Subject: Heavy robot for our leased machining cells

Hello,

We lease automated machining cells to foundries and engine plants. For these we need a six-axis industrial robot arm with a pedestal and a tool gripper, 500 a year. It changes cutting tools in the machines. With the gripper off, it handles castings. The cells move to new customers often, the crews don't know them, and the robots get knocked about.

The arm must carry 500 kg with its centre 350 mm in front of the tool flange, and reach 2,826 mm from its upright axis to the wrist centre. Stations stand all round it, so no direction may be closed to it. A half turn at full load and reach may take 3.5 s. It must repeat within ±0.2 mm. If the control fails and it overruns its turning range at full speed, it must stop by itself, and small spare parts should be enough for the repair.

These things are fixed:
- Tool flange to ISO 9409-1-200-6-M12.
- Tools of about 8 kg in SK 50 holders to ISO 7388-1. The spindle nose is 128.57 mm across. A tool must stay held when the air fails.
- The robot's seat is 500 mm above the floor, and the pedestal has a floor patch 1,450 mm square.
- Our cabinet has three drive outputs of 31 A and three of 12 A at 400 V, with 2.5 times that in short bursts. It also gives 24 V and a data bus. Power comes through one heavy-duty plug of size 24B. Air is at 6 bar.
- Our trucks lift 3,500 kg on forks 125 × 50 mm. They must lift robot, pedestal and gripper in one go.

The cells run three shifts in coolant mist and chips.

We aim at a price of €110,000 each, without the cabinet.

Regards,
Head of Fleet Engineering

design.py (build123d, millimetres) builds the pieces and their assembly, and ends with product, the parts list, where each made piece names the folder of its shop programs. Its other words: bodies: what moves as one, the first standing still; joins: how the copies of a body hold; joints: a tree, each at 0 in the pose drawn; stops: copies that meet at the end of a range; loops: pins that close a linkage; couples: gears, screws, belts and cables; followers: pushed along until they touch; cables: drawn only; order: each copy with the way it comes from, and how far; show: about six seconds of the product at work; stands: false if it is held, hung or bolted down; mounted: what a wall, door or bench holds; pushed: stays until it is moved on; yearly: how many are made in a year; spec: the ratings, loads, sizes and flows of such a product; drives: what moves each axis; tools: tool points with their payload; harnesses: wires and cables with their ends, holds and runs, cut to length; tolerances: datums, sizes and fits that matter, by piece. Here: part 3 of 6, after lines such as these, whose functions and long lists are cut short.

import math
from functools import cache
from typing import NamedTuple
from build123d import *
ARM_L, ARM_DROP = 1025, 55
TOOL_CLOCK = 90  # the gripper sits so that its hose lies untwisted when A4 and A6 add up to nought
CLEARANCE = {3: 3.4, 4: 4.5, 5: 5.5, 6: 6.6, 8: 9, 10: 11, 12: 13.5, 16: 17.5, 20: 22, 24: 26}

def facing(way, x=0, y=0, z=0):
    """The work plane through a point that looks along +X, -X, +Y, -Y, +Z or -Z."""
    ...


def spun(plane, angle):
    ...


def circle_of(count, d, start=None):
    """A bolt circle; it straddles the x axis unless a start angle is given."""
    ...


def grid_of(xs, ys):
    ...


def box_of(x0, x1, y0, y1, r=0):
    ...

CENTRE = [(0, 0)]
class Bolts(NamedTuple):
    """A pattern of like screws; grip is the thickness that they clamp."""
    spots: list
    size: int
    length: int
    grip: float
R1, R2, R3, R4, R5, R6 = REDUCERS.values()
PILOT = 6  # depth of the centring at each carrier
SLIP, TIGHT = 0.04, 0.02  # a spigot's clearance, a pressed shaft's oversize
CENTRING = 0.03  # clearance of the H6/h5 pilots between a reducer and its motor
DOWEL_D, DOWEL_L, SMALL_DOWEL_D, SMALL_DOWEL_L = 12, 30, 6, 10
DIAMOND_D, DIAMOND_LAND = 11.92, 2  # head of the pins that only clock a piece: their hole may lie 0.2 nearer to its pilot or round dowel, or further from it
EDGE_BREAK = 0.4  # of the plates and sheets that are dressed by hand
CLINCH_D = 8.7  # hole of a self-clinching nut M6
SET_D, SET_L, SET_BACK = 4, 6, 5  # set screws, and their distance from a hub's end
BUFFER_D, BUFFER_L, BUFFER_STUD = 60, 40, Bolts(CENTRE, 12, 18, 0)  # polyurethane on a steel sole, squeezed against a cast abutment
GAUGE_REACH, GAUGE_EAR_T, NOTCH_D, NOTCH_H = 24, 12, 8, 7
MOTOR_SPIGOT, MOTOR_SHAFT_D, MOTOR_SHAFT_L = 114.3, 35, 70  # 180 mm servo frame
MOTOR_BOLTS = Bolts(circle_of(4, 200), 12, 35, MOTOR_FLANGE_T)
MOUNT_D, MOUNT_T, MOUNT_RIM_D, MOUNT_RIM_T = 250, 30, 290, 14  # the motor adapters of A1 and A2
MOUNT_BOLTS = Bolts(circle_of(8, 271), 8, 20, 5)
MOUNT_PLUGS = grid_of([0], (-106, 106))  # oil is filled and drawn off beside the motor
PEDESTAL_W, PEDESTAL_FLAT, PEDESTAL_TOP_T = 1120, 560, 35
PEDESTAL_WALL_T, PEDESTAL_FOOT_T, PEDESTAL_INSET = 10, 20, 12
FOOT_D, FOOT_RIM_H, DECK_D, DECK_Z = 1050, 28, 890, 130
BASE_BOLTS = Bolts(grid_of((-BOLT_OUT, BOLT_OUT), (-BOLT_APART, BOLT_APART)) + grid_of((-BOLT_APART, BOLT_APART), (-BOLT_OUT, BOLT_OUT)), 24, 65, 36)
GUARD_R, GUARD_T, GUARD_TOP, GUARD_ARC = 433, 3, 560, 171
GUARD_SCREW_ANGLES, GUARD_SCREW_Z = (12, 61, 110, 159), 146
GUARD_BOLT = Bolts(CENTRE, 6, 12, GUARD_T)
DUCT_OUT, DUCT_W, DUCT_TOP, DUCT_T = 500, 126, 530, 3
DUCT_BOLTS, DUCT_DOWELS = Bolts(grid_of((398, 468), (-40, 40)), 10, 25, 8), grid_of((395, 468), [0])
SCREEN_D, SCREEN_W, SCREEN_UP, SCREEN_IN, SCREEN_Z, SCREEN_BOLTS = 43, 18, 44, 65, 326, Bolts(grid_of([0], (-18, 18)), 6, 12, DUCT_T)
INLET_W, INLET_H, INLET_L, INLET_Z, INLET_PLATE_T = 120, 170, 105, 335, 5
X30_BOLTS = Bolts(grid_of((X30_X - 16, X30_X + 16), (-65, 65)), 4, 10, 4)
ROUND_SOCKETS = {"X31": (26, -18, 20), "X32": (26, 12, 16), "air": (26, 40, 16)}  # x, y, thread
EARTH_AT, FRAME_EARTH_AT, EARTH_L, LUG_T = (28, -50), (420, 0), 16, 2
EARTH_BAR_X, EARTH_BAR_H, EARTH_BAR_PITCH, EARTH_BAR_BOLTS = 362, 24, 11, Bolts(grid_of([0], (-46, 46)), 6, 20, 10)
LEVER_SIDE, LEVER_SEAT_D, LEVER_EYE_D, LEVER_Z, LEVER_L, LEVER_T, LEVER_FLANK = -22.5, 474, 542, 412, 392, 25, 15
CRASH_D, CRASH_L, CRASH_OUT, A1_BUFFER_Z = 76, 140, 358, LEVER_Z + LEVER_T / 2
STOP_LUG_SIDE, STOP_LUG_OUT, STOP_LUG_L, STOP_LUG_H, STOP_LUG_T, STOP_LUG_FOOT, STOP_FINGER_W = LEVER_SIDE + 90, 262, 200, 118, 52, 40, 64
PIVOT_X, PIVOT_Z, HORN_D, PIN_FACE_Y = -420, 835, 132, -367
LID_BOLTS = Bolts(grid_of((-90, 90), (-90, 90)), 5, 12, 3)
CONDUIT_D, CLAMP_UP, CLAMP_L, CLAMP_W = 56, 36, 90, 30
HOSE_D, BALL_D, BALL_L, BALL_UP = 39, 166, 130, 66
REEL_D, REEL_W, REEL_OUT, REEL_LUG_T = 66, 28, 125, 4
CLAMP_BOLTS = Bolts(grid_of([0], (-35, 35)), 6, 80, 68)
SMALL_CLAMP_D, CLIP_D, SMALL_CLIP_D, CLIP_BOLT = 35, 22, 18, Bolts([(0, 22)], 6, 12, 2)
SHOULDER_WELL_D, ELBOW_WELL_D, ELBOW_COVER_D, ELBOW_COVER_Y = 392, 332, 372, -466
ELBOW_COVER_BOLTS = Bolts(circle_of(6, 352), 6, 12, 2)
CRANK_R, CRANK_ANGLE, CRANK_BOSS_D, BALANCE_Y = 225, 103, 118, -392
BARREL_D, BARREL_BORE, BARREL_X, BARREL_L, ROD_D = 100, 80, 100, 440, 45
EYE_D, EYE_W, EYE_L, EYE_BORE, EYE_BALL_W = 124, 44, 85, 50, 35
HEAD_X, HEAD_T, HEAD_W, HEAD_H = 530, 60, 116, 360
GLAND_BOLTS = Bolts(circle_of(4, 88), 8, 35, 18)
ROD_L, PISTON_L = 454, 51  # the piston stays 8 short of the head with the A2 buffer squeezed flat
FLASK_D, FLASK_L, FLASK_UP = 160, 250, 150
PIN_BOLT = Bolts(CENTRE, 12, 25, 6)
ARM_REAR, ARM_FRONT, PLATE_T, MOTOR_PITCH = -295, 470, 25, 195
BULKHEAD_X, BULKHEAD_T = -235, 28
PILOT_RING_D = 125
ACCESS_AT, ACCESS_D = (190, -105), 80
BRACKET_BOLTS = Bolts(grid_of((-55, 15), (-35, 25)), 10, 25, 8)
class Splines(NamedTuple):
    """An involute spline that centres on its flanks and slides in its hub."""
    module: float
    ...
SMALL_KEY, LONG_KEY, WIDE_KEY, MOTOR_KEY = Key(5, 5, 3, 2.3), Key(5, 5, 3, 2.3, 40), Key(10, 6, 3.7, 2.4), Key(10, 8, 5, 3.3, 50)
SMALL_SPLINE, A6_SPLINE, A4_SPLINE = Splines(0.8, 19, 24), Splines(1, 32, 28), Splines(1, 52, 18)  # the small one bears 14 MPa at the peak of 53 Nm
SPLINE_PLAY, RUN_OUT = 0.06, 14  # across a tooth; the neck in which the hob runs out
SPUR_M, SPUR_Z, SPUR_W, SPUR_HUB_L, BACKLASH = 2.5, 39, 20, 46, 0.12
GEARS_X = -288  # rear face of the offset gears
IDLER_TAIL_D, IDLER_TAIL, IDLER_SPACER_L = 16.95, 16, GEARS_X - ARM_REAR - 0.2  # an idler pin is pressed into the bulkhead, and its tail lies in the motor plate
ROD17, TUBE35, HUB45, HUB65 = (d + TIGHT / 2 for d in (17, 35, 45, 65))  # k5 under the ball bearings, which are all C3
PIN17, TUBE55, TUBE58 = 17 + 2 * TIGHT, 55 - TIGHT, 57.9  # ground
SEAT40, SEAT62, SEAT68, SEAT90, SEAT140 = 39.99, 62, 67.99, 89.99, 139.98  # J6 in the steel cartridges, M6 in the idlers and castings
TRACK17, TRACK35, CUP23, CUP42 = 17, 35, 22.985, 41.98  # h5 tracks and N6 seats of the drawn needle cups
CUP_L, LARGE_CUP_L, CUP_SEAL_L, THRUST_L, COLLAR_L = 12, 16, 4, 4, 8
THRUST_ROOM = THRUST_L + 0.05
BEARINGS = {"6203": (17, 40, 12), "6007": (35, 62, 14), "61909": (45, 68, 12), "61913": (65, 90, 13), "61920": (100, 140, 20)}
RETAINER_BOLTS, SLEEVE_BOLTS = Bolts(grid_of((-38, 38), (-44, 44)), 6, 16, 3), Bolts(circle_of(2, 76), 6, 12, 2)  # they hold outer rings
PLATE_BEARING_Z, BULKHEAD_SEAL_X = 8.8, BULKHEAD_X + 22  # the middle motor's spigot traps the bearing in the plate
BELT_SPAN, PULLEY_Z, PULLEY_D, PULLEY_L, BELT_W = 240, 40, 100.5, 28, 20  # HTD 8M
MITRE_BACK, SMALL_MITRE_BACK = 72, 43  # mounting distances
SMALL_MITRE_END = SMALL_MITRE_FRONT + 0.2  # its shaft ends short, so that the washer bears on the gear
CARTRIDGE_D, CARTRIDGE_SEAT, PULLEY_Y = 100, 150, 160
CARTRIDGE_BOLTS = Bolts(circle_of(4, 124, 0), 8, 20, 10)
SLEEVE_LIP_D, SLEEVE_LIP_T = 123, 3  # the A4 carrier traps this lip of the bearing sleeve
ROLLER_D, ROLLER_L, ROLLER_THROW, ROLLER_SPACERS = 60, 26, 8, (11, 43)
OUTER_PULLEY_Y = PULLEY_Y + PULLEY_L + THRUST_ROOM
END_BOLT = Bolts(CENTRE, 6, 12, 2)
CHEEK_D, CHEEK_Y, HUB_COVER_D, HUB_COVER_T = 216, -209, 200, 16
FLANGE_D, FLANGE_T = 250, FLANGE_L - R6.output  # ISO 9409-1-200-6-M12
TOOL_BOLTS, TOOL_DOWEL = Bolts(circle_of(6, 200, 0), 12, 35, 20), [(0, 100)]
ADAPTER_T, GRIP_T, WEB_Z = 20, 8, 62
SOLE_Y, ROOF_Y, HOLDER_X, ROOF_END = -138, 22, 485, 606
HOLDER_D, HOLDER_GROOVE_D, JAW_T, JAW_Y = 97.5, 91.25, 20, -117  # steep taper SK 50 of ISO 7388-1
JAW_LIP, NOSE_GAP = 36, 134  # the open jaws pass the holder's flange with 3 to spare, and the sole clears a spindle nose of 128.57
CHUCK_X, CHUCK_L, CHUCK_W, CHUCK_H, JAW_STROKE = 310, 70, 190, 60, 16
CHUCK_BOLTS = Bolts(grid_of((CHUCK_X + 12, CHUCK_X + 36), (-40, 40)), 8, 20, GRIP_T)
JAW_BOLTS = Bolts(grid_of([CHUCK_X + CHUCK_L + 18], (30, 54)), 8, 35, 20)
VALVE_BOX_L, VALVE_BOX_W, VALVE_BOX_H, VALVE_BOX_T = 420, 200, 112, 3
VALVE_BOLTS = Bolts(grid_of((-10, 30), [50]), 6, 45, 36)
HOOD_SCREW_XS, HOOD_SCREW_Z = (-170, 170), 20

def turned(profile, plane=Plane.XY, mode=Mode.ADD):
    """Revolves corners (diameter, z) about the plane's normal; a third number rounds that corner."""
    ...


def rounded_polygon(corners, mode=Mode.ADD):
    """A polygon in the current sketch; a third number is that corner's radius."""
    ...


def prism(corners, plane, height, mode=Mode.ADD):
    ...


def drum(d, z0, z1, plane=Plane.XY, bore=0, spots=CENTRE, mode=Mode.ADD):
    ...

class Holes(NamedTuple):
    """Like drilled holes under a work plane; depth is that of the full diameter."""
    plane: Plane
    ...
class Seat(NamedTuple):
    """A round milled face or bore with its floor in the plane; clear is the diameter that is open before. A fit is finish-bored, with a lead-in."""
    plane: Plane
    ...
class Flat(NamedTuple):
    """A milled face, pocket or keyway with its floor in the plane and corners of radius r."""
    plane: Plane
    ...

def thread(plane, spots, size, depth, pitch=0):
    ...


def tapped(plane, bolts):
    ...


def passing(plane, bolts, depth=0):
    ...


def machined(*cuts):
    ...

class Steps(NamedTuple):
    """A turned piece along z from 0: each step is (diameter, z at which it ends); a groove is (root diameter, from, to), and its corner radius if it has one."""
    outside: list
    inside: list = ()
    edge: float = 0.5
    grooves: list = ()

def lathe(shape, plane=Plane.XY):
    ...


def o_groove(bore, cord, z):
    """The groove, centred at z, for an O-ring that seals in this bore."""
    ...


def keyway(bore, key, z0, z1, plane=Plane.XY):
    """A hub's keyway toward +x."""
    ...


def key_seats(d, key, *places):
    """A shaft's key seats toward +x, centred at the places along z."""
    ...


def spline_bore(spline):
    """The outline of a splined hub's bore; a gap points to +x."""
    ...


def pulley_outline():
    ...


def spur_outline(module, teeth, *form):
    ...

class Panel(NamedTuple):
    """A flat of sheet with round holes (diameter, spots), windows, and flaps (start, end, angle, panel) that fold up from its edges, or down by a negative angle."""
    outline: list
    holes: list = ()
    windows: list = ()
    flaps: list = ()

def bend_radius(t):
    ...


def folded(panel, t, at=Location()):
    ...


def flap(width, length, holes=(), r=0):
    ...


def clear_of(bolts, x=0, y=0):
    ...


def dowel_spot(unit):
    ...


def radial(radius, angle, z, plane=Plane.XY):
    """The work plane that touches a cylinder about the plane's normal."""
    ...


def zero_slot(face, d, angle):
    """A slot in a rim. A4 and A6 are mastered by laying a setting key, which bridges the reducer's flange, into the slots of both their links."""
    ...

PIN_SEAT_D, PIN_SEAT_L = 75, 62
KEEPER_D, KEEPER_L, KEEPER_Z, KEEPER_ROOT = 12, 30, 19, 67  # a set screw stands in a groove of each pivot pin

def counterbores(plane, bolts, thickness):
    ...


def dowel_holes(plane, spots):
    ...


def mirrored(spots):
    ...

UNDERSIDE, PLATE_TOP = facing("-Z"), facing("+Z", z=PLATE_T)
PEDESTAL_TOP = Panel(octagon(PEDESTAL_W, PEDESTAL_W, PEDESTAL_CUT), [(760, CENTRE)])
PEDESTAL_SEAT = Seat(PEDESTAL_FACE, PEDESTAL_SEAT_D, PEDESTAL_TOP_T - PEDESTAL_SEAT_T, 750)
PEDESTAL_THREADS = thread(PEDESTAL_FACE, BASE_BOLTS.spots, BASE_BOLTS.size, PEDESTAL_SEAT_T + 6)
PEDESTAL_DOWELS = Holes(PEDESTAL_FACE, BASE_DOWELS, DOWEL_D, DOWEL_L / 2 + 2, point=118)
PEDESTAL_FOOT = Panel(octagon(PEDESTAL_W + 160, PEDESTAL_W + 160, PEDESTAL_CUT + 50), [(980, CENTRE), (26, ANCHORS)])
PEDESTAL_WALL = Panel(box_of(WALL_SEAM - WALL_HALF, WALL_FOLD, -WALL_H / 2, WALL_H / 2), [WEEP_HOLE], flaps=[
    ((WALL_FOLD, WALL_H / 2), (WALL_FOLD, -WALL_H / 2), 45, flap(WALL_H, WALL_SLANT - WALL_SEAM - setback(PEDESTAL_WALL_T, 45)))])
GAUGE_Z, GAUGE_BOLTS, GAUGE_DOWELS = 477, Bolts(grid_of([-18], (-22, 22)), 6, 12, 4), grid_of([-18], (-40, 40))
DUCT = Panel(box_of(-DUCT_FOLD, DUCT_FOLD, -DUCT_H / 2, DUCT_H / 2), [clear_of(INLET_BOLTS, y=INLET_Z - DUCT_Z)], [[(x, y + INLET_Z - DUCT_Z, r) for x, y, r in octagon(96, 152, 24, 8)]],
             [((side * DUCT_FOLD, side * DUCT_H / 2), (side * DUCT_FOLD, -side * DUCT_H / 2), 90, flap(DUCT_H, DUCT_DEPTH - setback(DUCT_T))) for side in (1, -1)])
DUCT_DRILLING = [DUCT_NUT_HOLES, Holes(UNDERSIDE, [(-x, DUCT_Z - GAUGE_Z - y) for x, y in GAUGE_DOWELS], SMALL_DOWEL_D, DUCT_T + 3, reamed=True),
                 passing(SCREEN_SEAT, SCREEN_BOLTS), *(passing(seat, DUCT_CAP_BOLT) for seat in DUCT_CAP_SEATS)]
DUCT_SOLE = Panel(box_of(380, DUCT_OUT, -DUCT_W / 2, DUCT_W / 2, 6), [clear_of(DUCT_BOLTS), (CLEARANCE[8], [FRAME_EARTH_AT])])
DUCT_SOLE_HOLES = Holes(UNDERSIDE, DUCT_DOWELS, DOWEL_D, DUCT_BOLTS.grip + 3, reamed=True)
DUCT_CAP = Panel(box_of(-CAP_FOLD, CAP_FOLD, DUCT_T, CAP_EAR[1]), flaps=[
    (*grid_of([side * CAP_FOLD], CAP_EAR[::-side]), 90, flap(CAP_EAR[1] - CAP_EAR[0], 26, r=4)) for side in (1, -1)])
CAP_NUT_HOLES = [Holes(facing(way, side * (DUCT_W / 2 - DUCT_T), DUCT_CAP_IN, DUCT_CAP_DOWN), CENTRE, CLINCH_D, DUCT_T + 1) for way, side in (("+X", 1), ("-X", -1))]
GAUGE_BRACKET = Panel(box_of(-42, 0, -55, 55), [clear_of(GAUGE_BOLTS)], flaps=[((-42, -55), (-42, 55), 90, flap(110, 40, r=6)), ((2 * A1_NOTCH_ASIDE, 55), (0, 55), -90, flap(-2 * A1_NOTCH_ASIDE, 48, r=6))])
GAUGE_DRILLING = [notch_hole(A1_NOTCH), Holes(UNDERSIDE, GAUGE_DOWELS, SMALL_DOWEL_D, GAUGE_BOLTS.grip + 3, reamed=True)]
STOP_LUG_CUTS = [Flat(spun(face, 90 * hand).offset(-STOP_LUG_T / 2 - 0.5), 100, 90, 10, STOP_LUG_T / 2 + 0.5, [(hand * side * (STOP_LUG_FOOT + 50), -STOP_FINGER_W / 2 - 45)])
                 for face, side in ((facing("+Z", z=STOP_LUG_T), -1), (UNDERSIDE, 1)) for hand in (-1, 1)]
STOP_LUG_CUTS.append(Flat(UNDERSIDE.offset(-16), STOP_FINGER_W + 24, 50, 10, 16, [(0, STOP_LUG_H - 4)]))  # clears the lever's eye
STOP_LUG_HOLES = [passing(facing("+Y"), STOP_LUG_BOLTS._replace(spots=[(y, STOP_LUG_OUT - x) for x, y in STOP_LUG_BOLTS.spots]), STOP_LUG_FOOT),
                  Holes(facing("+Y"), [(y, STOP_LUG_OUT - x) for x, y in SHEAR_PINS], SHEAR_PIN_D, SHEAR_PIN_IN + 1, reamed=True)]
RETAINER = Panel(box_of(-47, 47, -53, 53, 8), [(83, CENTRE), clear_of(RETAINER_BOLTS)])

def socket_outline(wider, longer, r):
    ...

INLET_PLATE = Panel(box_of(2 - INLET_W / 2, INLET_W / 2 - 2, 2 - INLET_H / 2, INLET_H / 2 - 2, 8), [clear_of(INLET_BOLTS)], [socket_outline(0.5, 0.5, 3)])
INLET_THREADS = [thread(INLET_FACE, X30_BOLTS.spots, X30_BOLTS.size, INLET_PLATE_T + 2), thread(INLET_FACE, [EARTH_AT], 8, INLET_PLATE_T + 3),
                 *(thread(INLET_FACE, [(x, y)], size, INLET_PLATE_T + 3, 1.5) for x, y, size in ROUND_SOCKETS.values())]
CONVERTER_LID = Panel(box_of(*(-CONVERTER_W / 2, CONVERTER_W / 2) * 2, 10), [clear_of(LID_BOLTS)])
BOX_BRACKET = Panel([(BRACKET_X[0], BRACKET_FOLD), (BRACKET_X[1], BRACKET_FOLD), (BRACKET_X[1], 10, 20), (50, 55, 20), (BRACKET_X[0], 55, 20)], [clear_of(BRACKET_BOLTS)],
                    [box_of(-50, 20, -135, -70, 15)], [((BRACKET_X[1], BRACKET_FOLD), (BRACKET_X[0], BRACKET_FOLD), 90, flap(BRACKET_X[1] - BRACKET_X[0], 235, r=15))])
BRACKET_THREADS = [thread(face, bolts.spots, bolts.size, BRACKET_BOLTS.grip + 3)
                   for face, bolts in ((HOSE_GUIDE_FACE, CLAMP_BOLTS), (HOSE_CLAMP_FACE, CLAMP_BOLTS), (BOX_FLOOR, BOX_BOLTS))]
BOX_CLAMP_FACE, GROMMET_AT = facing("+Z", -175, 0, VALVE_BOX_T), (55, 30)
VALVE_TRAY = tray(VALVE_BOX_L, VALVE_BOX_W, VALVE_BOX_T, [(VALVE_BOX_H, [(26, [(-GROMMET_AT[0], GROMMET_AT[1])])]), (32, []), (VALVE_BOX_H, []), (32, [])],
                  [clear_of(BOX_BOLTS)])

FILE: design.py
CONDUIT_HOLE = Holes(facing("-X", -VALVE_BOX_L / 2, 0, VALVE_BOX_T + CLAMP_UP), CENTRE, CONDUIT_D + 4, VALVE_BOX_T + 1)
HOOD_SEATS = [facing(side + "Y", 0, int(side + "1") * VALVE_BOX_W / 2, HOOD_SCREW_Z) for side in "+-"]
HOOD_BOLTS = Bolts(grid_of(HOOD_SCREW_XS, [0]), 6, 12, VALVE_BOX_T)
TRAY_NUT_HOLES = [Holes(face, bolts.spots, CLINCH_D, VALVE_BOX_T + 1) for face, bolts in
                  ((BOX_CLAMP_FACE, CLAMP_BOLTS), (facing("+Z", z=VALVE_BOX_T), VALVE_BOLTS), *((seat, HOOD_BOLTS) for seat in HOOD_SEATS))]
HOOD_FOLD = VALVE_BOX_W / 2 - bend_radius(VALVE_BOX_T)
HOOD_SIDE = flap(VALVE_BOX_L, VALVE_BOX_H - bend_radius(VALVE_BOX_T), [clear_of(HOOD_BOLTS, y=VALVE_BOX_H + 1 - HOOD_SCREW_Z - bend_radius(VALVE_BOX_T))], 4)
VALVE_HOOD = Panel(box_of(-VALVE_BOX_L / 2, VALVE_BOX_L / 2, -HOOD_FOLD, HOOD_FOLD),
                   flaps=[((-side * VALVE_BOX_L / 2, side * HOOD_FOLD), (side * VALVE_BOX_L / 2, side * HOOD_FOLD), 90, HOOD_SIDE) for side in (1, -1)])

SOLE_TOP, ADAPTER_TOP = SOLE_Y + GRIP_T, 150
ADAPTER = Panel([(SOLE_TOP, -125), (60, -125, 60), (ADAPTER_TOP, -70), (ADAPTER_TOP, 70), (60, 125, 60), (SOLE_TOP, 125)], [(PILOT_RING_D - 4, CENTRE)])
ADAPTER_CUTS = [Seat(UNDERSIDE.offset(-8), PILOT_RING_D, 8, 110, fit=True)]
ADAPTER_DRILLING = [passing(UNDERSIDE, TOOL_BOLTS), Holes(UNDERSIDE, mirrored(TOOL_DOWEL), DOWEL_D, ADAPTER_T + 3, reamed=True)]
WEB = Panel([(ADAPTER_T, SOLE_TOP), (CHUCK_X - 10, SOLE_TOP), (CHUCK_X - 10, -62, 8), (425, -62, 15), (425, ROOF_Y), (190, ROOF_Y), (ADAPTER_T + 25, ADAPTER_TOP), (ADAPTER_T, ADAPTER_TOP)],
            [(60, [(110, -50), (220, -50)])])


def forked(outline, gap, tip):
    """Half an outline, mirrored about the x axis, with a slot for the tool holder in its tip."""
    half = [*outline, (tip, gap / 2, 6), (HOLDER_X - gap / 2, gap / 2, gap / 2 - 2)]
    return half + [(x, -y, *r) for x, y, *r in reversed(half)]


SOLE = Panel(forked([(-115, 170, 60), (130, 170, 60), (330, 125, 60), (540, 84, 8)], NOSE_GAP, 540), [clear_of(CHUCK_BOLTS)], [box_of(170, 250, -35, 35, 25)])
ROOF = Panel(forked([(196, 84, 6), (440, 84, 60), (ROOF_END, 70, 10)], 88, ROOF_END), [(60, [(300, 0)])])
SHIELD_Z = -158
HOSE_SHIELD = Panel([(-80, SOLE_TOP), (110, SOLE_TOP), (110, -20, 20), (10, 70, 20), (-45, 70, 20), (-58, -40, 20)])
SHELF = Panel(box_of(-5, 95, -70, 70, 10))
BALL_CLAMP_FACE = spun(facing("+Z", 45, 25, GRIP_T), 55)
SHELF_THREADS = thread(BALL_CLAMP_FACE, CLAMP_BOLTS.spots, CLAMP_BOLTS.size, GRIP_T + 2)
JAW = Panel([(CHUCK_X + CHUCK_L + 2, 18, 3), (HOLDER_X - 10, 18), (HOLDER_X + 10, JAW_LIP), (HOLDER_X + 52, JAW_LIP, 3), (HOLDER_X + 52, 52, 10),
             (HOLDER_X + 20, 66, 20), (CHUCK_X + CHUCK_L + 2, 66, 3)])
JAW_TOP = facing("+Z", z=JAW_T)
JAW_CUTS = [Seat(JAW_TOP.offset(-JAW_T / 2 - 2), HOLDER_GROOVE_D + 0.3, JAW_T / 2 + 2, 30, [(HOLDER_X, 0)]),
            *(Seat(face.offset(1.8 - JAW_T / 2), HOLDER_D, JAW_T / 2 - 1.8, 30, [(HOLDER_X, 0)]) for face in (JAW_TOP, UNDERSIDE)),
            thread(JAW_TOP, JAW_BOLTS.spots, JAW_BOLTS.size, JAW_T + 3)]


def sheet_piece(panel, t, *cuts):
    """Cut out, folded, then drilled or milled."""
    with BuildPart() as piece:
        folded(panel, t)
        machined(*cuts)
    return piece.part


def dressed_plate(panel, t, *cuts):
    """Cut out, both edges of its outline broken, then drilled or milled."""
    with BuildPart() as plate:
        folded(panel, t)
        chamfer([edge for face in plate.faces().filter_by(Plane.XY) for edge in face.outer_wire().edges()], EDGE_BREAK)
        machined(*cuts)
    return plate.part


def make_pedestal_top():
    return dressed_plate(PEDESTAL_TOP, PEDESTAL_TOP_T, PEDESTAL_SEAT, PEDESTAL_THREADS, PEDESTAL_DOWELS)


def make_pedestal_wall():
    return sheet_piece(PEDESTAL_WALL, PEDESTAL_WALL_T)


def make_pedestal_foot():
    return dressed_plate(PEDESTAL_FOOT, PEDESTAL_FOOT_T)


def make_guard_shell():
    with BuildPart() as shell:
        with BuildSketch(Plane.XZ):
            rounded_polygon(box_of(GUARD_R, GUARD_R + GUARD_T, DECK_Z + 1, GUARD_TOP))
        revolve(axis=Axis.Z, revolution_arc=GUARD_ARC)
        machined(*(passing(radial(GUARD_R + GUARD_T, angle, GUARD_SCREW_Z), GUARD_BOLT) for angle in GUARD_SCREW_ANGLES))
    return shell.part


def make_cable_duct():
    return sheet_piece(DUCT, DUCT_T, *DUCT_DRILLING)


def make_duct_foot():
    return sheet_piece(DUCT_SOLE, DUCT_BOLTS.grip, DUCT_SOLE_HOLES)


def make_duct_cap():
    return sheet_piece(DUCT_CAP, DUCT_T, *CAP_NUT_HOLES)


def make_gauge_bracket():
    return sheet_piece(GAUGE_BRACKET, GAUGE_BOLTS.grip, *GAUGE_DRILLING)


def stop_lever_outline():
    """The eye and its arm along +x, whose flanks lie flat on the lug's finger and on the buffers."""
    root, tip = ((x, x * math.tan(math.radians(LEVER_FLANK)) - STOP_FINGER_W / 2 / math.cos(math.radians(LEVER_FLANK))) for x in (LEVER_SEAT_D / 2, LEVER_L))
    with BuildSketch() as outline:
        Circle(LEVER_EYE_D / 2)
        rounded_polygon([root, (*tip, 8), (tip[0], -tip[1], 8), *mirrored([root])])
        fillet(outline.vertices().sort_by_distance((LEVER_EYE_D / 2, 0, 0))[:2], 8)
        Circle(LEVER_SEAT_D / 2 + 0.3, mode=Mode.SUBTRACT)
    return outline.sketch


def make_stop_lever():
    with BuildPart() as lever:
        extrude(stop_lever_outline(), LEVER_T)
    return lever.part


def stop_lug_blank():
    with BuildPart() as blank:
        prism(box_of(-STOP_LUG_L / 2, STOP_LUG_L / 2, -STOP_LUG_H, 0), Plane.XY, STOP_LUG_T)
    return blank.part


def make_stop_lug():
    with BuildPart() as lug:
        add(stop_lug_blank())
        machined(*STOP_LUG_CUTS, *STOP_LUG_HOLES)
    return lug.part


def make_bearing_retainer():
    return sheet_piece(RETAINER, RETAINER_BOLTS.grip)

def make_connector_plate():
    return sheet_piece(INLET_PLATE, INLET_PLATE_T, *INLET_THREADS)


def make_converter_lid():
    return sheet_piece(CONVERTER_LID, LID_BOLTS.grip)


def make_elbow_cover():
    with BuildPart() as cover:
        drum(ELBOW_COVER_D, 0, ELBOW_COVER_BOLTS.grip)
        machined(passing(UNDERSIDE, ELBOW_COVER_BOLTS))
    return cover.part


def make_box_bracket():
    return sheet_piece(BOX_BRACKET, BRACKET_BOLTS.grip, *BRACKET_THREADS)


def make_valve_tray():
    return sheet_piece(VALVE_TRAY, VALVE_BOX_T, CONDUIT_HOLE, *TRAY_NUT_HOLES)


def make_valve_hood():
    with BuildPart() as hood:
        folded(VALVE_HOOD, VALVE_BOX_T)
        ends, hems = hood.faces().filter_by(Axis.X), hood.faces().filter_by(Axis.Z).group_by(Axis.Z)[-1]
        chamfer([edge for face in ends + hems for edge in face.edges() if edge.length > 2 * VALVE_BOX_T], EDGE_BREAK)
    return hood.part


def make_gripper_adapter():
    return sheet_piece(ADAPTER, ADAPTER_T, *ADAPTER_CUTS, *ADAPTER_DRILLING)


def make_gripper_web():
    return sheet_piece(WEB, GRIP_T)


def make_gripper_sole():
    return sheet_piece(SOLE, GRIP_T)


def make_gripper_roof():
    return sheet_piece(ROOF, GRIP_T)


def make_hose_shield():
    return sheet_piece(HOSE_SHIELD, GRIP_T)


def make_hose_shelf():
    return sheet_piece(SHELF, GRIP_T, SHELF_THREADS)


def make_jaw():
    return sheet_piece(JAW, JAW_T, *JAW_CUTS)


# ---------------------------------------------------------------- turned pieces of the wrist drive
def run(start, *steps):
    """Steps given along the arm, counted from the piece's own end."""
    return [(d, end - start) for d, end in steps]


def splined_run(start, spline, *steps):
    """The same for a shaft that begins with a spline."""
    return [(spline.tip, spline.length), (spline.neck, spline.length + RUN_OUT), *run(start, *steps)]


APEX, SHAFT_END = ARM_L - BELT_SPAN, ARM_REAR - PLATE_T - 30
GEARS_END, A4_WHEEL_X, HOLLOW_Y = GEARS_X + SPUR_HUB_L, GEARS_X + SPUR_HUB_L - SPUR_W, SMALL_MITRE_BACK + THRUST_ROOM
A4_SLEEVE_X, A5_SLEEVE_Y, CROSS_END = ARM_L + R4.output - R4.length - 40, R5.output + 112, OUTER_PULLEY_Y + PULLEY_L
# The wrist is one unit: its three shafts plug into the A4 wheel, the A6 wheel and the A5 motor, which stay in the arm on bearings of their own.
A4_START, A4_END, A6_START, A6_END = A4_WHEEL_X + 2, A4_SLEEVE_X + 26, GEARS_X - 14, APEX - HOLLOW_Y
A4_HUB_END, CUP_DEPTH = BULKHEAD_X + 15, 136
A4_SHAFT = Steps(splined_run(A4_START, A4_SPLINE, (TUBE55, A4_HUB_END + 1), (TUBE58, A4_END - A4_SPLINE.length - RUN_OUT), (A4_SPLINE.neck, A4_END - A4_SPLINE.length), (A4_SPLINE.tip, A4_END)),
                 [(CUP42, LARGE_CUP_L + CUP_SEAL_L), (40, A4_END - A4_START)])  # it floats by 1 each way between its wheel and the reducer
A6_SHAFT = Steps(splined_run(A6_START, A6_SPLINE, (TRACK35, GEARS_END + 6), (36, APEX - MITRE_BACK - 14), (TUBE35, A6_END)), run(A6_START, (22, A6_END)), 0.35)
A6_CUPS = [Holes(face, CENTRE, CUP23, CUP_DEPTH, point=118) for face in (UNDERSIDE, facing("+Z", z=A6_SHAFT.outside[-1][1]))]
# Two needle cups at each end hold the A5 shaft straight over a span of 800: it whirls above 6,000 rpm, twice its speed.
A5_SHAFT = Steps(splined_run(SHAFT_END, SMALL_SPLINE, (TRACK17, A6_START + CUP_DEPTH + 2), (18, A6_END - CUP_DEPTH - 2), (TRACK17, APEX - SMALL_MITRE_END)), edge=0.35)
PINION_SHAFT = Steps(splined_run(SHAFT_END, SMALL_SPLINE, (ROD17, GEARS_END), (22, BULKHEAD_X), (ROD17, BULKHEAD_X + 12)))
IDLER_PIN = Steps(run(ARM_REAR - IDLER_TAIL, (IDLER_TAIL_D, ARM_REAR + 2), (TRACK17, GEARS_END), (22, BULKHEAD_X), (PIN17, BULKHEAD_X + 20)))
HOLLOW_D = 42
HOLLOW_SHAFT = Steps(run(HOLLOW_Y, (TUBE35, MITRE_BACK + 14), (HOLLOW_D, PULLEY_Y - 14), (TUBE35, PULLEY_Y + PULLEY_L)),
                     run(HOLLOW_Y, (CUP23, HOLLOW_Y + CUP_L), (20, PULLEY_Y + PULLEY_L - CUP_L - CUP_SEAL_L), (CUP23, PULLEY_Y + PULLEY_L)))
REAR_CROSS_SHAFT = Steps(run(SMALL_MITRE_END, (TRACK17, CROSS_END)))
FRONT_CROSS_Y = A5_SLEEVE_Y - 28
FRONT_CROSS_SHAFT = Steps(splined_run(FRONT_CROSS_Y, SMALL_SPLINE, (TRACK17, CROSS_END)), edge=0.35)
CARTRIDGE = Steps(run(MITRE_BACK, (CARTRIDGE_D - TIGHT, CARTRIDGE_SEAT), (142, PULLEY_Y)),
                  run(MITRE_BACK, (SEAT62, MITRE_BACK + 14), (56, PULLEY_Y - 14.1), (SEAT62, PULLEY_Y)))  # the outer bearing floats by 0.1
BEARING_SLEEVE = Steps([(R4.recess - 0.1, PILOT), (SLEEVE_LIP_D - 0.2, PILOT + SLEEVE_LIP_T), (CARTRIDGE_D + 2 * TIGHT, 34)], [(56, 20), (SEAT62, 34)])
SPUR_D = SPUR_M * (SPUR_Z + 2)
PINION = Steps([(SPUR_D, SPUR_W), (36, SPUR_HUB_L)], [(17 - TIGHT, SPUR_HUB_L)])
IDLER = Steps([(SPUR_D, SPUR_W), (54, SPUR_HUB_L)], [(SEAT40, 12), (34, SPUR_HUB_L - 12), (SEAT40, SPUR_HUB_L)])
A4_WHEEL = Steps(run(A4_WHEEL_X, (SPUR_D, GEARS_END), (72, BULKHEAD_X), (HUB65, A4_HUB_END)), run(A4_WHEEL_X, (A4_SPLINE.bore, GEARS_END + 2), (55, A4_HUB_END)))
A6_HUB_L = GEARS_X + SPUR_W - ARM_REAR + PLATE_BEARING_Z
A6_WHEEL = Steps([(SPUR_D, SPUR_W), (51, A6_HUB_L), (HUB45, A6_HUB_L + 12)], [(A6_SPLINE.bore, A6_HUB_L + 12)])
PULLEY_RIM = [(44, 1.5), (108, 3.7), (PULLEY_D, PULLEY_L - 1.5), (44, PULLEY_L)]
A5_PULLEY, A6_PULLEY = (Steps(PULLEY_RIM, [(bore, PULLEY_L)]) for bore in (TRACK17 - 2 * TIGHT, TUBE35 - TIGHT))
PULLEY_HOLES = Holes(facing("+Z", z=PULLEY_L), circle_of(6, 68), 16, PULLEY_L + 1)


def end_keys(shaft, key, start=14, end=14):
    """A key seat near each end of a shaft."""
    return key_seats(round(shaft.outside[0][0]), key, start, shaft.outside[-1][1] - end)


def set_screw_seat(bore, z):
    """The top of a set screw that bears on the shaft opposite its key."""
    return radial(round(bore) / 2 + SET_L, 180, z)


def end_thread(z=0):
    return tapped(facing("+Z", z=z) if z else UNDERSIDE, END_BOLT)


HOLLOW_KEYS, REAR_CROSS_KEYS = end_keys(HOLLOW_SHAFT, WIDE_KEY), end_keys(REAR_CROSS_SHAFT, SMALL_KEY, 11)
A6_KEYS, A5_KEYS = key_seats(35, WIDE_KEY, A6_SHAFT.outside[-1][1] - 14), key_seats(17, SMALL_KEY, A5_SHAFT.outside[-1][1] - 11)
FRONT_CROSS_KEYS = key_seats(17, SMALL_KEY, FRONT_CROSS_SHAFT.outside[-1][1] - 14)
SLEEVE_THREADS = tapped(facing("+Z", z=BEARING_SLEEVE.outside[-1][1]), SLEEVE_BOLTS)
PINION_THREAD = thread(radial(PINION.outside[1][0] / 2, 180, SPUR_HUB_L - 2 * SET_BACK), CENTRE, SET_D, 12)
PINION_KEYS = key_seats(17, LONG_KEY, GEARS_X + SPUR_HUB_L / 2 - SHAFT_END)


def turned_piece(shape, *cuts):
    """Turned, then drilled or milled."""
    with BuildPart() as piece:
        lathe(shape)
        machined(*cuts)
    return piece.part


def spline_spans(shape, spline):
    return [(end - spline.length, end) for d, end in shape.outside if d == spline.tip]


def necked(shape, spline):
    """A splined shaft as it is turned: the necks are plain grooves."""
    return shape._replace(outside=[(spline.tip if d == spline.neck else d, end) for d, end in shape.outside],
                          grooves=[(d, end - RUN_OUT, end) for d, end in shape.outside if d == spline.neck])


def splined_shaft(shape, spline, *cuts):
    with BuildPart() as shaft:
        lathe(necked(shape, spline))
        for start, end in spline_spans(shape, spline):
            with BuildPart(mode=Mode.SUBTRACT):
                drum(spline.tip + 4, start, end)
                extrude(Pos(0, 0, start) * spur_outline(spline.module, spline.teeth, 0, 1.15), end - start, dir=(0, 0, 1), mode=Mode.SUBTRACT)
        machined(*cuts)
    return shaft.part


def driving_bore(bore, form, z0, z1):
    """The keyway or the splines of a hub."""
    if isinstance(form, Splines):
        prism(spline_bore(form), Plane.XY.offset(z0), z1 - z0, Mode.SUBTRACT)
    else:
        keyway(bore, form, z0, z1)


def spur_gear(blank, form=None, *cuts):
    """The flanks stay as hobbed, with backlash for the hardening, where a gear maker would grind them"""
    with BuildPart() as gear:
        extrude(spur_outline(SPUR_M, SPUR_Z), SPUR_W, dir=(0, 0, 1))
        drum(76, 0, SPUR_W, mode=Mode.SUBTRACT)
        lathe(blank._replace(outside=[(80, SPUR_W), *blank.outside[1:]]))
        if form:
            driving_bore(blank.inside[0][0], form, 0, blank.outside[-1][1])
        machined(*cuts)
    return gear.part


def pulley(blank, key):
    with BuildPart() as wheel:
        hub, flange, rim, end = blank.outside
        extrude(Pos(0, 0, flange[1]) * pulley_outline(), rim[1] - flange[1], dir=(0, 0, 1))
        drum(80, 0, PULLEY_L, mode=Mode.SUBTRACT)
        lathe(blank._replace(outside=[hub, flange, (88, rim[1]), end]))
        machined(PULLEY_HOLES)
        keyway(blank.inside[0][0], key, 0, PULLEY_L)
    return wheel.part


def make_a4_shaft():
    return splined_shaft(A4_SHAFT, A4_SPLINE)


def make_a5_shaft():
    return splined_shaft(A5_SHAFT, SMALL_SPLINE, A5_KEYS, end_thread(A5_SHAFT.outside[-1][1]))


def make_a6_shaft():
    return splined_shaft(A6_SHAFT, A6_SPLINE, A6_KEYS, *A6_CUPS)


def make_pinion_shaft():
    return splined_shaft(PINION_SHAFT, SMALL_SPLINE, PINION_KEYS)


def make_idler_pin():
    return turned_piece(IDLER_PIN)


def make_hollow_shaft():
    return turned_piece(HOLLOW_SHAFT, HOLLOW_KEYS)


def make_rear_cross_shaft():
    return turned_piece(REAR_CROSS_SHAFT, REAR_CROSS_KEYS, end_thread(), end_thread(REAR_CROSS_SHAFT.outside[0][1]))


def make_front_cross_shaft():
    return splined_shaft(FRONT_CROSS_SHAFT, SMALL_SPLINE, FRONT_CROSS_KEYS, end_thread(FRONT_CROSS_SHAFT.outside[-1][1]))


def make_cartridge():
    return turned_piece(CARTRIDGE, *CARTRIDGE_CUTS)


def make_bearing_sleeve():
    return turned_piece(BEARING_SLEEVE, SLEEVE_THREADS)


def make_pinion():
    return spur_gear(PINION, LONG_KEY, PINION_THREAD)


def make_idler():
    return spur_gear(IDLER)


def make_a4_wheel():
    return spur_gear(A4_WHEEL, A4_SPLINE)


def make_a6_wheel():
    return spur_gear(A6_WHEEL, A6_SPLINE)


def make_a5_pulley():
    return pulley(A5_PULLEY, SMALL_KEY)


def make_a6_pulley():
    return pulley(A6_PULLEY, WIDE_KEY)


CARTRIDGE_CUTS = [passing(facing("+Z", z=PULLEY_Y - MITRE_BACK), CARTRIDGE_BOLTS)]
HUB_COVER = Steps([(HUB_COVER_D, HUB_COVER_T), (R5.recess - 0.1, HUB_COVER_T + R5.output - CHEEK_Y + PILOT)], edge=1)
HUB_COVER_CUTS = [passing(UNDERSIDE, R5.carrier_bolts, HUB_COVER_T), counterbores(UNDERSIDE, R5.carrier_bolts._replace(grip=4), HUB_COVER_T),
                  Seat(UNDERSIDE.offset(-4), 30, 4), Holes(UNDERSIDE, CENTRE, 8, 48), thread(UNDERSIDE.offset(-4), CENTRE, 16, 15, 1.5)]
FLANGE_TOP = facing("+Z", z=PILOT + FLANGE_T)
TOOL_FLANGE = Steps([(R6.recess - 0.1, PILOT), (FLANGE_D, PILOT + FLANGE_T)], edge=1)
FLANGE_CUTS = [Seat(FLANGE_TOP.offset(-8), PILOT_RING_D, 8, fit=True), counterbores(FLANGE_TOP, R6.carrier_bolts, FLANGE_T),
               dowel_holes(FLANGE_TOP, TOOL_DOWEL), thread(FLANGE_TOP.offset(-8), CENTRE, 16, FLANGE_T + 1, 1.5), zero_slot(FLANGE_TOP, FLANGE_D, 90 - TOOL_CLOCK)]
FLANGE_DRILLING = [passing(facing("-Z", z=PILOT), R6.carrier_bolts), tapped(FLANGE_TOP, TOOL_BOLTS),
                   Holes(FLANGE_TOP, dowel_spot(R6), DOWEL_D, FLANGE_T + 3, reamed=True)]  # the dowel clocks the slot to the reducer
MOUNT = Steps([(MOUNT_RIM_D, MOUNT_RIM_T), (MOUNT_D - CENTRING, MOUNT_T)], [(66, MOUNT_T - 14), (80, MOUNT_T - 5), (MOTOR_SPIGOT, MOUNT_T)], 1,
              [o_groove(MOUNT_D, 4, MOUNT_T - 8)])
MOUNT_CUTS = [counterbores(UNDERSIDE, MOUNT_BOLTS, MOUNT_RIM_T)]
MOUNT_DRILLING = [passing(facing("+Z", z=MOUNT_RIM_T), MOUNT_BOLTS), tapped(facing("+Z", z=MOUNT_T), MOTOR_BOLTS),
                  thread(facing("+Z", z=MOUNT_T), MOUNT_PLUGS, 16, MOUNT_T + 3, 1.5)]
SEAL_CARRIER = Steps([(PILOT_RING_D - 0.1, 15.8)], [(66, 7.8), (80, 15.8)], 0.5, [o_groove(PILOT_RING_D, 3, z) for z in (3.8, 11.8)])  # centres the wrist and closes the A4 reducer's room
PILOT_RING = Steps([(PILOT_RING_D - 0.1, 15.8)], [(110, 15.8)], 1)


def make_motor_adapter():
    return turned_piece(MOUNT, *MOUNT_CUTS, *MOUNT_DRILLING)


def make_hub_cover():
    return turned_piece(HUB_COVER, *HUB_COVER_CUTS)


def make_tool_flange():
    return turned_piece(TOOL_FLANGE, *FLANGE_CUTS, *FLANGE_DRILLING)


def make_seal_carrier():
    return turned_piece(SEAL_CARRIER)


def make_pilot_ring():
    return turned_piece(PILOT_RING)


# ---------------------------------------------------------------- counterbalance
# The rod side is filled to 172 bar with the link arm upright. With the link arm level it stands at 224 bar and pulls 77 kN, which is 17 kNm on A2;
# a fast stroke to the end gives 287 bar and 98 kN. The other side breathes through a filter. Piston and base are tightened by pin spanners, the rod is held by its flats,
# and their threads are set with locking compound. Each eye is screwed home, turned back into line by under half a turn, and clamped on its thread.
SQUEEZE = 1.2  # of the hydraulic seals, on the diameter
STUD_D, STUD_L, PISTON_STUD_D, PLUG_D, PLUG_L, FINE = 36, 40, 30, 84, 24, 2  # threads M36 x 2, M30 x 2 and M84 x 2
RELIEF_L, RELIEF_R = 6, 2  # the rounded undercut of each stud
SPANNER_PIN_D, ROD_FLATS, ROD_FLATS_L = 8, 41, 14
ROD_SEAL_D, ROD_SEAL_L, WIPER_L = 55, 10, 7
EYE_SCREWS, EYE_JAW = Bolts(grid_of([EYE_L - 12], (-28, 28)), 10, 30, 13), facing("+Z", z=-1)
PIN_COLLAR = PIN_FACE_Y - BALANCE_Y - EYE_BALL_W / 2
PIN_L = PIN_SEAT_L + PIN_COLLAR + EYE_BALL_W
PIVOT_PIN = Steps([(PIN_SEAT_D + 0.09, PIN_SEAT_L), (PIN_SEAT_D + 6, PIN_L - EYE_BALL_W - 6), (56, PIN_L - EYE_BALL_W), (EYE_BORE - TIGHT, PIN_L - 0.2)],
                  edge=0.6, grooves=[(KEEPER_ROOT, KEEPER_Z - KEEPER_D / 2 - 0.5, KEEPER_Z + KEEPER_D / 2 + 0.5)])
PIN_THREAD = tapped(facing("+Z", z=PIN_L), PIN_BOLT)
PIN_CAP = Steps([(56, PIN_BOLT.grip)], [(CLEARANCE[PIN_BOLT.size], PIN_BOLT.grip)])
PLUG_Z, ROD_END_Z = BARREL_X - EYE_L + STUD_L, PISTON_L - 2 + ROD_L
CYLINDER_BASE = Steps(run(EYE_L - STUD_L, (STUD_D, EYE_L), (BARREL_D, BARREL_X), (PLUG_D, BARREL_X + PLUG_L)), edge=1,
                      grooves=[(STUD_D - 3, STUD_L - RELIEF_L, STUD_L, RELIEF_R), (PLUG_D - 3, PLUG_Z, PLUG_Z + 4)])
BREATHER_SEAT = radial(BARREL_D / 2, 180, (STUD_L + PLUG_Z) / 2)
CYLINDER_BASE_DRILLING = [Holes(facing("+Z", z=PLUG_Z + PLUG_L), [(-32, 0)], 5, PLUG_L + 10), thread(BREATHER_SEAT, CENTRE, 8, 8, 1), Holes(BREATHER_SEAT, CENTRE, 5, 18),
                          Holes(facing("-Z", z=STUD_L), circle_of(2, 70), SPANNER_PIN_D, 10)]
BARREL = Steps([(BARREL_D, BARREL_L)], [(PLUG_D, PLUG_L + 3), (PLUG_D - FINE, PLUG_L + 8), (BARREL_BORE, BARREL_L)], 1)
PISTON_GROOVE = (70, 18, 26)
LAND_D, LAND_Z, LAND_CORD = 36, 37, 3  # the rod's sealed land in the piston
PISTON = Steps([(BARREL_BORE - 0.1, PISTON_L)], [(PISTON_STUD_D, LAND_Z + 1), (LAND_D, PISTON_L)], 1, [PISTON_GROOVE])
PISTON_HOLES = Holes(UNDERSIDE, circle_of(2, 56), SPANNER_PIN_D, 10)
PISTON_ROD = Steps([(PISTON_STUD_D, LAND_Z), (LAND_D - 0.06, PISTON_L - 2), (ROD_D - 0.05, ROD_END_Z), (STUD_D, ROD_END_Z + STUD_L)], edge=1,
                   grooves=[(PISTON_STUD_D - 3, LAND_Z - RELIEF_L, LAND_Z, RELIEF_R), o_groove(LAND_D, LAND_CORD, LAND_Z + 6), (STUD_D - 3, ROD_END_Z, ROD_END_Z + RELIEF_L, RELIEF_R)])
ROD_CUTS = [Flat(radial(ROD_FLATS / 2, angle, ROD_END_Z - 3 - ROD_FLATS_L / 2), 36, ROD_FLATS_L, 5, 2.5) for angle in (0, 180)]  # they stay outside the wiper
GUIDE_L = PILOT + GLAND_BOLTS.grip  # its spigot centres in the seal's bore
ROD_GUIDE = Steps([(ROD_SEAL_D - SLIP, PILOT), (106, GUIDE_L)], [(ROD_D, GUIDE_L - WIPER_L), (ROD_SEAL_D, GUIDE_L)])
GUIDE_HOLES = passing(facing("+Z", z=GUIDE_L), GLAND_BOLTS)
HEAD_FRONT = facing("+Z", z=HEAD_T)
HEAD_PORTS = [facing(side + "X", int(side + "1") * HEAD_H / 2, 0, 22) for side in "+-"]
FLASK_SPOTS = grid_of((-FLASK_UP, FLASK_UP), [0])
HEAD_CUTS = [Seat(UNDERSIDE.offset(-HEAD_T - 1), ROD_D + 1, HEAD_T + 1), Seat(UNDERSIDE.offset(-34), 76, 34, ROD_D),
             Seat(UNDERSIDE.offset(HEAD_X - BARREL_X - BARREL_L), BARREL_D + 0.2, BARREL_X + BARREL_L - HEAD_X, 76), thread(UNDERSIDE, FLASK_SPOTS, 22, 16, 1.5),
             Seat(HEAD_FRONT.offset(-PILOT - ROD_SEAL_L), ROD_SEAL_D, PILOT + ROD_SEAL_L, ROD_D, fit=True), tapped(HEAD_FRONT, GLAND_BOLTS)]
HEAD_DRILLING = [cut for port in HEAD_PORTS for cut in (Holes(port, CENTRE, 12, HEAD_H / 2 - 34), thread(port, CENTRE, 16, 14, 1.5))]


def make_pivot_pin():
    return turned_piece(PIVOT_PIN, PIN_THREAD)


def make_pin_cap():
    return turned_piece(PIN_CAP)


def make_cylinder_base():
    return turned_piece(CYLINDER_BASE, *CYLINDER_BASE_DRILLING)


def make_barrel():
    return turned_piece(BARREL)


def make_piston():
    return turned_piece(PISTON, PISTON_HOLES)


def make_piston_rod():
    return turned_piece(PISTON_ROD, *ROD_CUTS)


def make_rod_guide():
    return turned_piece(ROD_GUIDE, GUIDE_HOLES)


def make_cylinder_head():
    with BuildPart() as head:
        Box(HEAD_H, HEAD_W, HEAD_T, align=(Align.CENTER, Align.CENTER, Align.MIN))
        machined(*HEAD_CUTS, *HEAD_DRILLING)
    return head.part


# ---------------------------------------------------------------- bought parts
# Reducer screws are of class 12.9, the others 10.9. Screws on shafts and in gear rooms are set with locking compound, and lids are bedded in flange sealant.
# All gears run in oil: each room has a filler, a drain and lip seals on its shafts. Only the belt case is dry.
HEAD_D = {3: 5.5, 4: 7, 5: 8.5, 6: 10, 8: 13, 10: 16, 12: 18, 16: 24, 20: 30}
SOCKET_AF = {3: 2.5, 4: 3, 5: 4, 6: 5, 8: 6, 10: 8, 12: 10, 16: 14, 20: 17}


def hexagon(across, z0, z1, mode=Mode.ADD):
    prism(circle_of(6, across / math.cos(math.radians(30)), 0), Plane.XY.offset(z0), z1 - z0, mode)


def make_socket_screw(bolts):
    d, length = bolts.size, bolts.length
    with BuildPart() as screw:
        turned([(0, -length), (d, -length), (d, 0), (HEAD_D[d], 0), (HEAD_D[d], 0.9 * d), (HEAD_D[d] - 0.2 * d, d), (0, d)])
        hexagon(SOCKET_AF[d], 0.45 * d, d, Mode.SUBTRACT)
    return screw.part


def make_button_screw():
    with BuildPart() as screw:
        turned([(0, -12), (6, -12), (6, 0), (10.5, 0), (10.5, 0.5), (8.5, 2.2), (5, 3.3), (0, 3.3)])
        hexagon(4, 1.2, 3.3, Mode.SUBTRACT)
    return screw.part


def make_base_bolt():
    with BuildPart() as bolt:
        drum(BASE_BOLTS.size, -BASE_BOLTS.length, 0)
        hexagon(36, 0, 15)
    return bolt.part


def make_ring(bore, d, width):
    """A washer, seal, needle cup or bearing ring."""
    with BuildPart() as ring:
        drum(d, 0, width, bore=bore)
    return ring.part


def make_o_ring(bore, cord):
    with BuildPart() as ring:
        Torus((bore + cord) / 2, cord / 2)
    return ring.part


def make_set_screw(d=SET_D, length=SET_L):
    with BuildPart() as screw:
        turned([(0, -length), (0.75 * d, -length), (d, d / 8 - length), (d, 0), (0, 0)])
        hexagon(d / 2, -0.575 * d, 0, Mode.SUBTRACT)
    return screw.part


def make_clinch_nut():
    with BuildPart() as nut:
        turned([(6, -0.9), (CLINCH_D, -0.9), (CLINCH_D, 0), (11, 0), (11, 4), (6, 4)])
    return nut.part


def make_earth_nut():
    with BuildPart() as nut:
        hexagon(13, 0, 6.8)
        drum(8, 0, 6.8, mode=Mode.SUBTRACT)
    return nut.part


def make_tension_roller():
    """A sealed toothed idler on an eccentric hub, which is turned about its screw to tension a belt."""
    with BuildPart() as roller:
        drum(24, 0, ROLLER_L)
        drum(ROLLER_D, 1, ROLLER_L - 1, spots=[(0, -ROLLER_THROW)])
        drum(8.4, 0, ROLLER_L, mode=Mode.SUBTRACT)
    return roller.part


def make_charging_valve():
    with BuildPart() as valve:
        turned([(0, -12), (16, -12), (16, 16), (19, 16), (19, 32, 2), (0, 32)])
        hexagon(22, 0, 14)
    return valve.part


def make_bearing_ring(size, inner):
    """A ring of a deep-groove ball bearing; the inner one carries the row of balls."""
    bore, d, width = BEARINGS[size]
    land, crest = (bore + share * (d - bore) + (0 if inner else 0.06) for share in (0.3, 0.75))
    track = [(land, 0), (land, 0.2 * width), (crest, 0.4 * width), (crest, 0.6 * width), (land, 0.8 * width), (land, width)]
    with BuildPart() as ring:
        turned([(bore if inner else d, 0), *track, (bore if inner else d, width)])
        if not inner:
            for z in (0, width - 0.5):
                drum(crest, z, z + 0.5, mode=Mode.SUBTRACT)
    return ring.part


def make_key(key):
    with BuildPart() as feather:
        with BuildSketch():
            SlotOverall(key.length, key.width)
        extrude(amount=key.height)
    return feather.part


def make_dowel(d=DOWEL_D, length=DOWEL_L):
    return turned_piece(Steps([(d, length)], edge=d / 10))


def make_diamond_pin():
    """A round shank that is pressed in, and a head that is relieved toward +x and -x, so that only its two lands touch the hole."""
    middle, edge, waist = DOWEL_L / 2, DOWEL_D / 10, 0.36 * DOWEL_D
    land = math.sqrt(DIAMOND_D ** 2 - DIAMOND_LAND ** 2) / 2
    with BuildPart() as pin:
        lathe(Steps([(DOWEL_D + TIGHT, middle), (DIAMOND_D, DOWEL_L)], edge=edge))
        for side in (-1, 1):
            relief = [(waist, 0), (DIAMOND_LAND / 2, land), (DIAMOND_LAND / 2, DOWEL_D), (DOWEL_D, DOWEL_D)]
            prism([(side * x, y) for x, y in relief + mirrored(relief)[:0:-1]], Plane.XY.offset(middle), middle, Mode.SUBTRACT)
    return pin.part


def make_oil_plug():
    with BuildPart() as plug:
        turned([(0, -12), (16, -12), (16, 0), (21, 0), (21, 3), (0, 3)])
        hexagon(8, -4, 3, Mode.SUBTRACT)
    return plug.part


COLLAR_SCREW, COLLAR_JAW = Bolts(CENTRE, 3, 8, 3), facing("+Y", 11, -0.5, COLLAR_L / 2)
COLLAR_THREAD = thread(COLLAR_JAW, CENTRE, COLLAR_SCREW.size, 12)


def make_shaft_collar():
    with BuildPart() as collar:
        drum(29, 0, COLLAR_L, bore=TRACK17)
        prism(box_of(0, 15, -0.5, 0.5), Plane.XY, COLLAR_L, Mode.SUBTRACT)
        turned([(0, -12), (COLLAR_SCREW.size, -12), (COLLAR_SCREW.size, 0), (3.4, 0), (3.4, COLLAR_SCREW.grip), (5.7, COLLAR_SCREW.grip), (5.7, 15), (0, 15)], COLLAR_JAW, Mode.SUBTRACT)
    return collar.part


def make_taper_plug():
    with BuildPart() as plug:
        drum(16, -10, 0)
        hexagon(8, -5, 0, Mode.SUBTRACT)
    return plug.part


def make_gauge_cartridge():
    """Cap, threaded sleeve, and the sprung feeler pin, drawn back."""
    with BuildPart() as cartridge:
        turned([(0, -GAUGE_REACH), (0.6, -GAUGE_REACH), (4, 3 - GAUGE_REACH), (4, -GAUGE_EAR_T), (8, -GAUGE_EAR_T), (8, 0), (18, 0), (18, 12), (14, 16), (0, 16)])
    return cartridge.part


def make_gauge_notch():
    """A hardened stud with a vee along x."""
    with BuildPart() as notch:
        turned([(0, -8), (NOTCH_D - 1, -8), (NOTCH_D + TIGHT, -7), (NOTCH_D + TIGHT, 0), (16, 0), (16, NOTCH_H - 1), (14, NOTCH_H), (0, NOTCH_H)])
        prism([(0, NOTCH_H - 3), (4, NOTCH_H + 1), (-4, NOTCH_H + 1)], facing("+X", -10), 20, Mode.SUBTRACT)
    return notch.part


def make_buffer(d, length, stud):
    with BuildPart() as buffer:
        turned([(0, -stud.length), (stud.size, -stud.length), (stud.size, 0), (d, 0), (d - 2, length, 5), (0, length)])
    return buffer.part


def make_crash_buffer():
    """Sole, crush tube, and a steel cap over a polyurethane pad, as one piece"""
    cap = CRASH_L - 20
    with BuildPart() as buffer:
        turned([(0, -BUFFER_STUD.length), (BUFFER_STUD.size, -BUFFER_STUD.length), (BUFFER_STUD.size, 0), (CRASH_D, 0), (CRASH_D, 6), (CRASH_D - 6, 6), (CRASH_D - 6, cap),
                (CRASH_D, cap), (CRASH_D, CRASH_L, 3), (0, CRASH_L)])
        drum(CRASH_D - 14, 6, cap, mode=Mode.SUBTRACT)
        drum(6, 0, CRASH_D, facing("+X", z=cap - 8), mode=Mode.SUBTRACT)  # takes a hook spanner, and starts the first fold
    return buffer.part

def make_screen_clamp():
    """Two tinned shells, along x, that close round the bared braids of the motor cables."""
    with BuildPart() as clamp:
        prism(box_of(-30, 30, 0, SCREEN_UP + 29, 6), facing("+X", -SCREEN_W / 2), SCREEN_W)
        drum(SCREEN_D, -SCREEN_W, SCREEN_W, facing("+X", z=SCREEN_UP), mode=Mode.SUBTRACT)
        machined(tapped(UNDERSIDE, SCREEN_BOLTS))
    return clamp.part


def make_hose_reel():
    """The spring's case on its lug, which goes under a motor's screw."""
    with BuildPart() as reel:
        prism(box_of(-10, REEL_OUT, -10, 10, 9), Plane.XY, REEL_LUG_T)
        turned([(0, 0), (REEL_D, 0), (REEL_D, REEL_W, 6), (0, REEL_W)], facing("+Z", REEL_OUT))
        drum(CLEARANCE[MOTOR_BOLTS.size], 0, REEL_LUG_T, mode=Mode.SUBTRACT)
    return reel.part


def make_earth_bar():
    with BuildPart() as bar:
        prism(box_of(-7, 7, -54, 54, 2), Plane.XY, EARTH_BAR_BOLTS.grip)
        prism(box_of(-7, 7, -36, 36), Plane.XY, EARTH_BAR_H)
        ways = [EARTH_BAR_PITCH * (k - 2.5) for k in range(6)]
        drum(6, 7, 10, facing("+X", z=EARTH_BAR_H - 7), spots=grid_of(ways, [0]))
        drum(5.5, EARTH_BAR_H - 14, EARTH_BAR_H, spots=grid_of([0], ways), mode=Mode.SUBTRACT)
        machined(passing(UNDERSIDE, EARTH_BAR_BOLTS))
    return bar.part


def make_access_cap():
    with BuildPart() as cap:
        turned([(0, 0), (ACCESS_D - 4, 0), (ACCESS_D - 4, -10), (ACCESS_D + 0.5, -10), (ACCESS_D + 0.5, 0), (ACCESS_D + 12, 0), (ACCESS_D + 8, 3), (0, 3)])
    return cap.part


def make_grommet():
    with BuildPart() as grommet:
        turned([(18, -VALVE_BOX_T - 3), (32, -VALVE_BOX_T - 3), (32, -VALVE_BOX_T), (26, -VALVE_BOX_T), (26, 0), (32, 0), (32, 3), (18, 3)])
    return grommet.part


def make_gland():
    with BuildPart() as gland:
        hexagon(19, 0, 3.5)
        turned([(0, -8), (16, -8), (16, 0), (15.2, 0), (15.2, 5.5), (21.2, 5.5), (21.2, 19), (15.2, 25), (0, 25)])
        drum(7, -8, 25, mode=Mode.SUBTRACT)
    return gland.part


def make_ball_clamp():
    """A hollow two-shell ball round the hose's end, along x; the hose bends over its round lips."""
    lip = (BALL_D - HOSE_D) / 4 - 0.5
    with BuildPart() as clamp:
        turned([(d, z, lip) for d, z in ((HOSE_D, -BALL_L / 2), (BALL_D, -BALL_L / 2), (BALL_D, BALL_L / 2), (HOSE_D, BALL_L / 2))], facing("+X", z=BALL_UP))
        split(bisect_by=Plane.XY)
        drum(12, CLAMP_BOLTS.grip, BALL_D, spots=CLAMP_BOLTS.spots, mode=Mode.SUBTRACT)
        drum(CLEARANCE[CLAMP_BOLTS.size], 0, CLAMP_BOLTS.grip, spots=CLAMP_BOLTS.spots, mode=Mode.SUBTRACT)
    return clamp.part


def make_conduit_clamp(bore=CONDUIT_D):
    """A two-shell block for the corrugated conduit, along x."""
    with BuildPart() as clamp:
        prism(box_of(-CLAMP_W / 2, CLAMP_W / 2, -CLAMP_L / 2, CLAMP_L / 2, 8), Plane.XY, CLAMP_BOLTS.grip)
        turned([(0, -70), (bore + 22, -70), (bore, -12), (bore, 12), (bore + 22, 70), (0, 70)], facing("+X", z=CLAMP_UP), Mode.SUBTRACT)
        drum(CLEARANCE[CLAMP_BOLTS.size], 0, CLAMP_BOLTS.grip, spots=CLAMP_BOLTS.spots, mode=Mode.SUBTRACT)
    return clamp.part


def make_cable_clip(d=CLIP_D):
    with BuildPart() as clip:
        prism(box_of(-8, 8, 0, 30), Plane.XY, CLIP_BOLT.grip)
        drum(d + 3.6, -8, 8, facing("+X", z=d / 2 + CLIP_BOLT.grip), bore=d)
        machined(passing(facing("+Z", z=CLIP_BOLT.grip), CLIP_BOLT))
    return clip.part


def make_motor_socket():
    with BuildPart() as socket:
        prism(socket_outline(4, 14, 4), Plane.XY, X30_BOLTS.grip)
        prism(socket_outline(0, 0, 4), Plane.XY.offset(-INLET_PLATE_T - 6), 38)
        prism(socket_outline(-3.5, -3.5, 2), Plane.XY.offset(14), 14, Mode.SUBTRACT)
        drum(CLEARANCE[X30_BOLTS.size], 0, X30_BOLTS.grip, spots=X30_BOLTS.spots, mode=Mode.SUBTRACT)
    return socket.part


def make_round_socket(name):
    size = ROUND_SOCKETS[name][2]
    with BuildPart() as socket:
        hexagon(size + 5, 0, 4)
        turned([(0, -10), (size, -10), (size, 0), (size + 3, 0), (size + 3, 22), (0, 22)])
        drum(size - 2, 10, 22, mode=Mode.SUBTRACT)
        if name == "air":
            drum(6, -10, 10, mode=Mode.SUBTRACT)
    return socket.part


def make_earth_stud():
    with BuildPart() as stud:
        drum(8, -EARTH_L, 18)
        hexagon(13, 0, 6)
    return stud.part


def bearing_rows(unit):
    """Bore, outside, width and places of a reducer's two main bearings."""
    width = round(0.16 * unit.length)
    return *(unit.rows or (unit.carrier - 16, unit.carrier + 10)), width, (round(0.2 * unit.length), unit.length - width - 4)


def face_seal_d(unit):
    """The middle of the carrier's O-ring. A4's screws have their heads in the oil, so its ring lies outside them."""
    return unit.carrier - 24 if unit is R4 else unit.recess + 4 * unit.cord
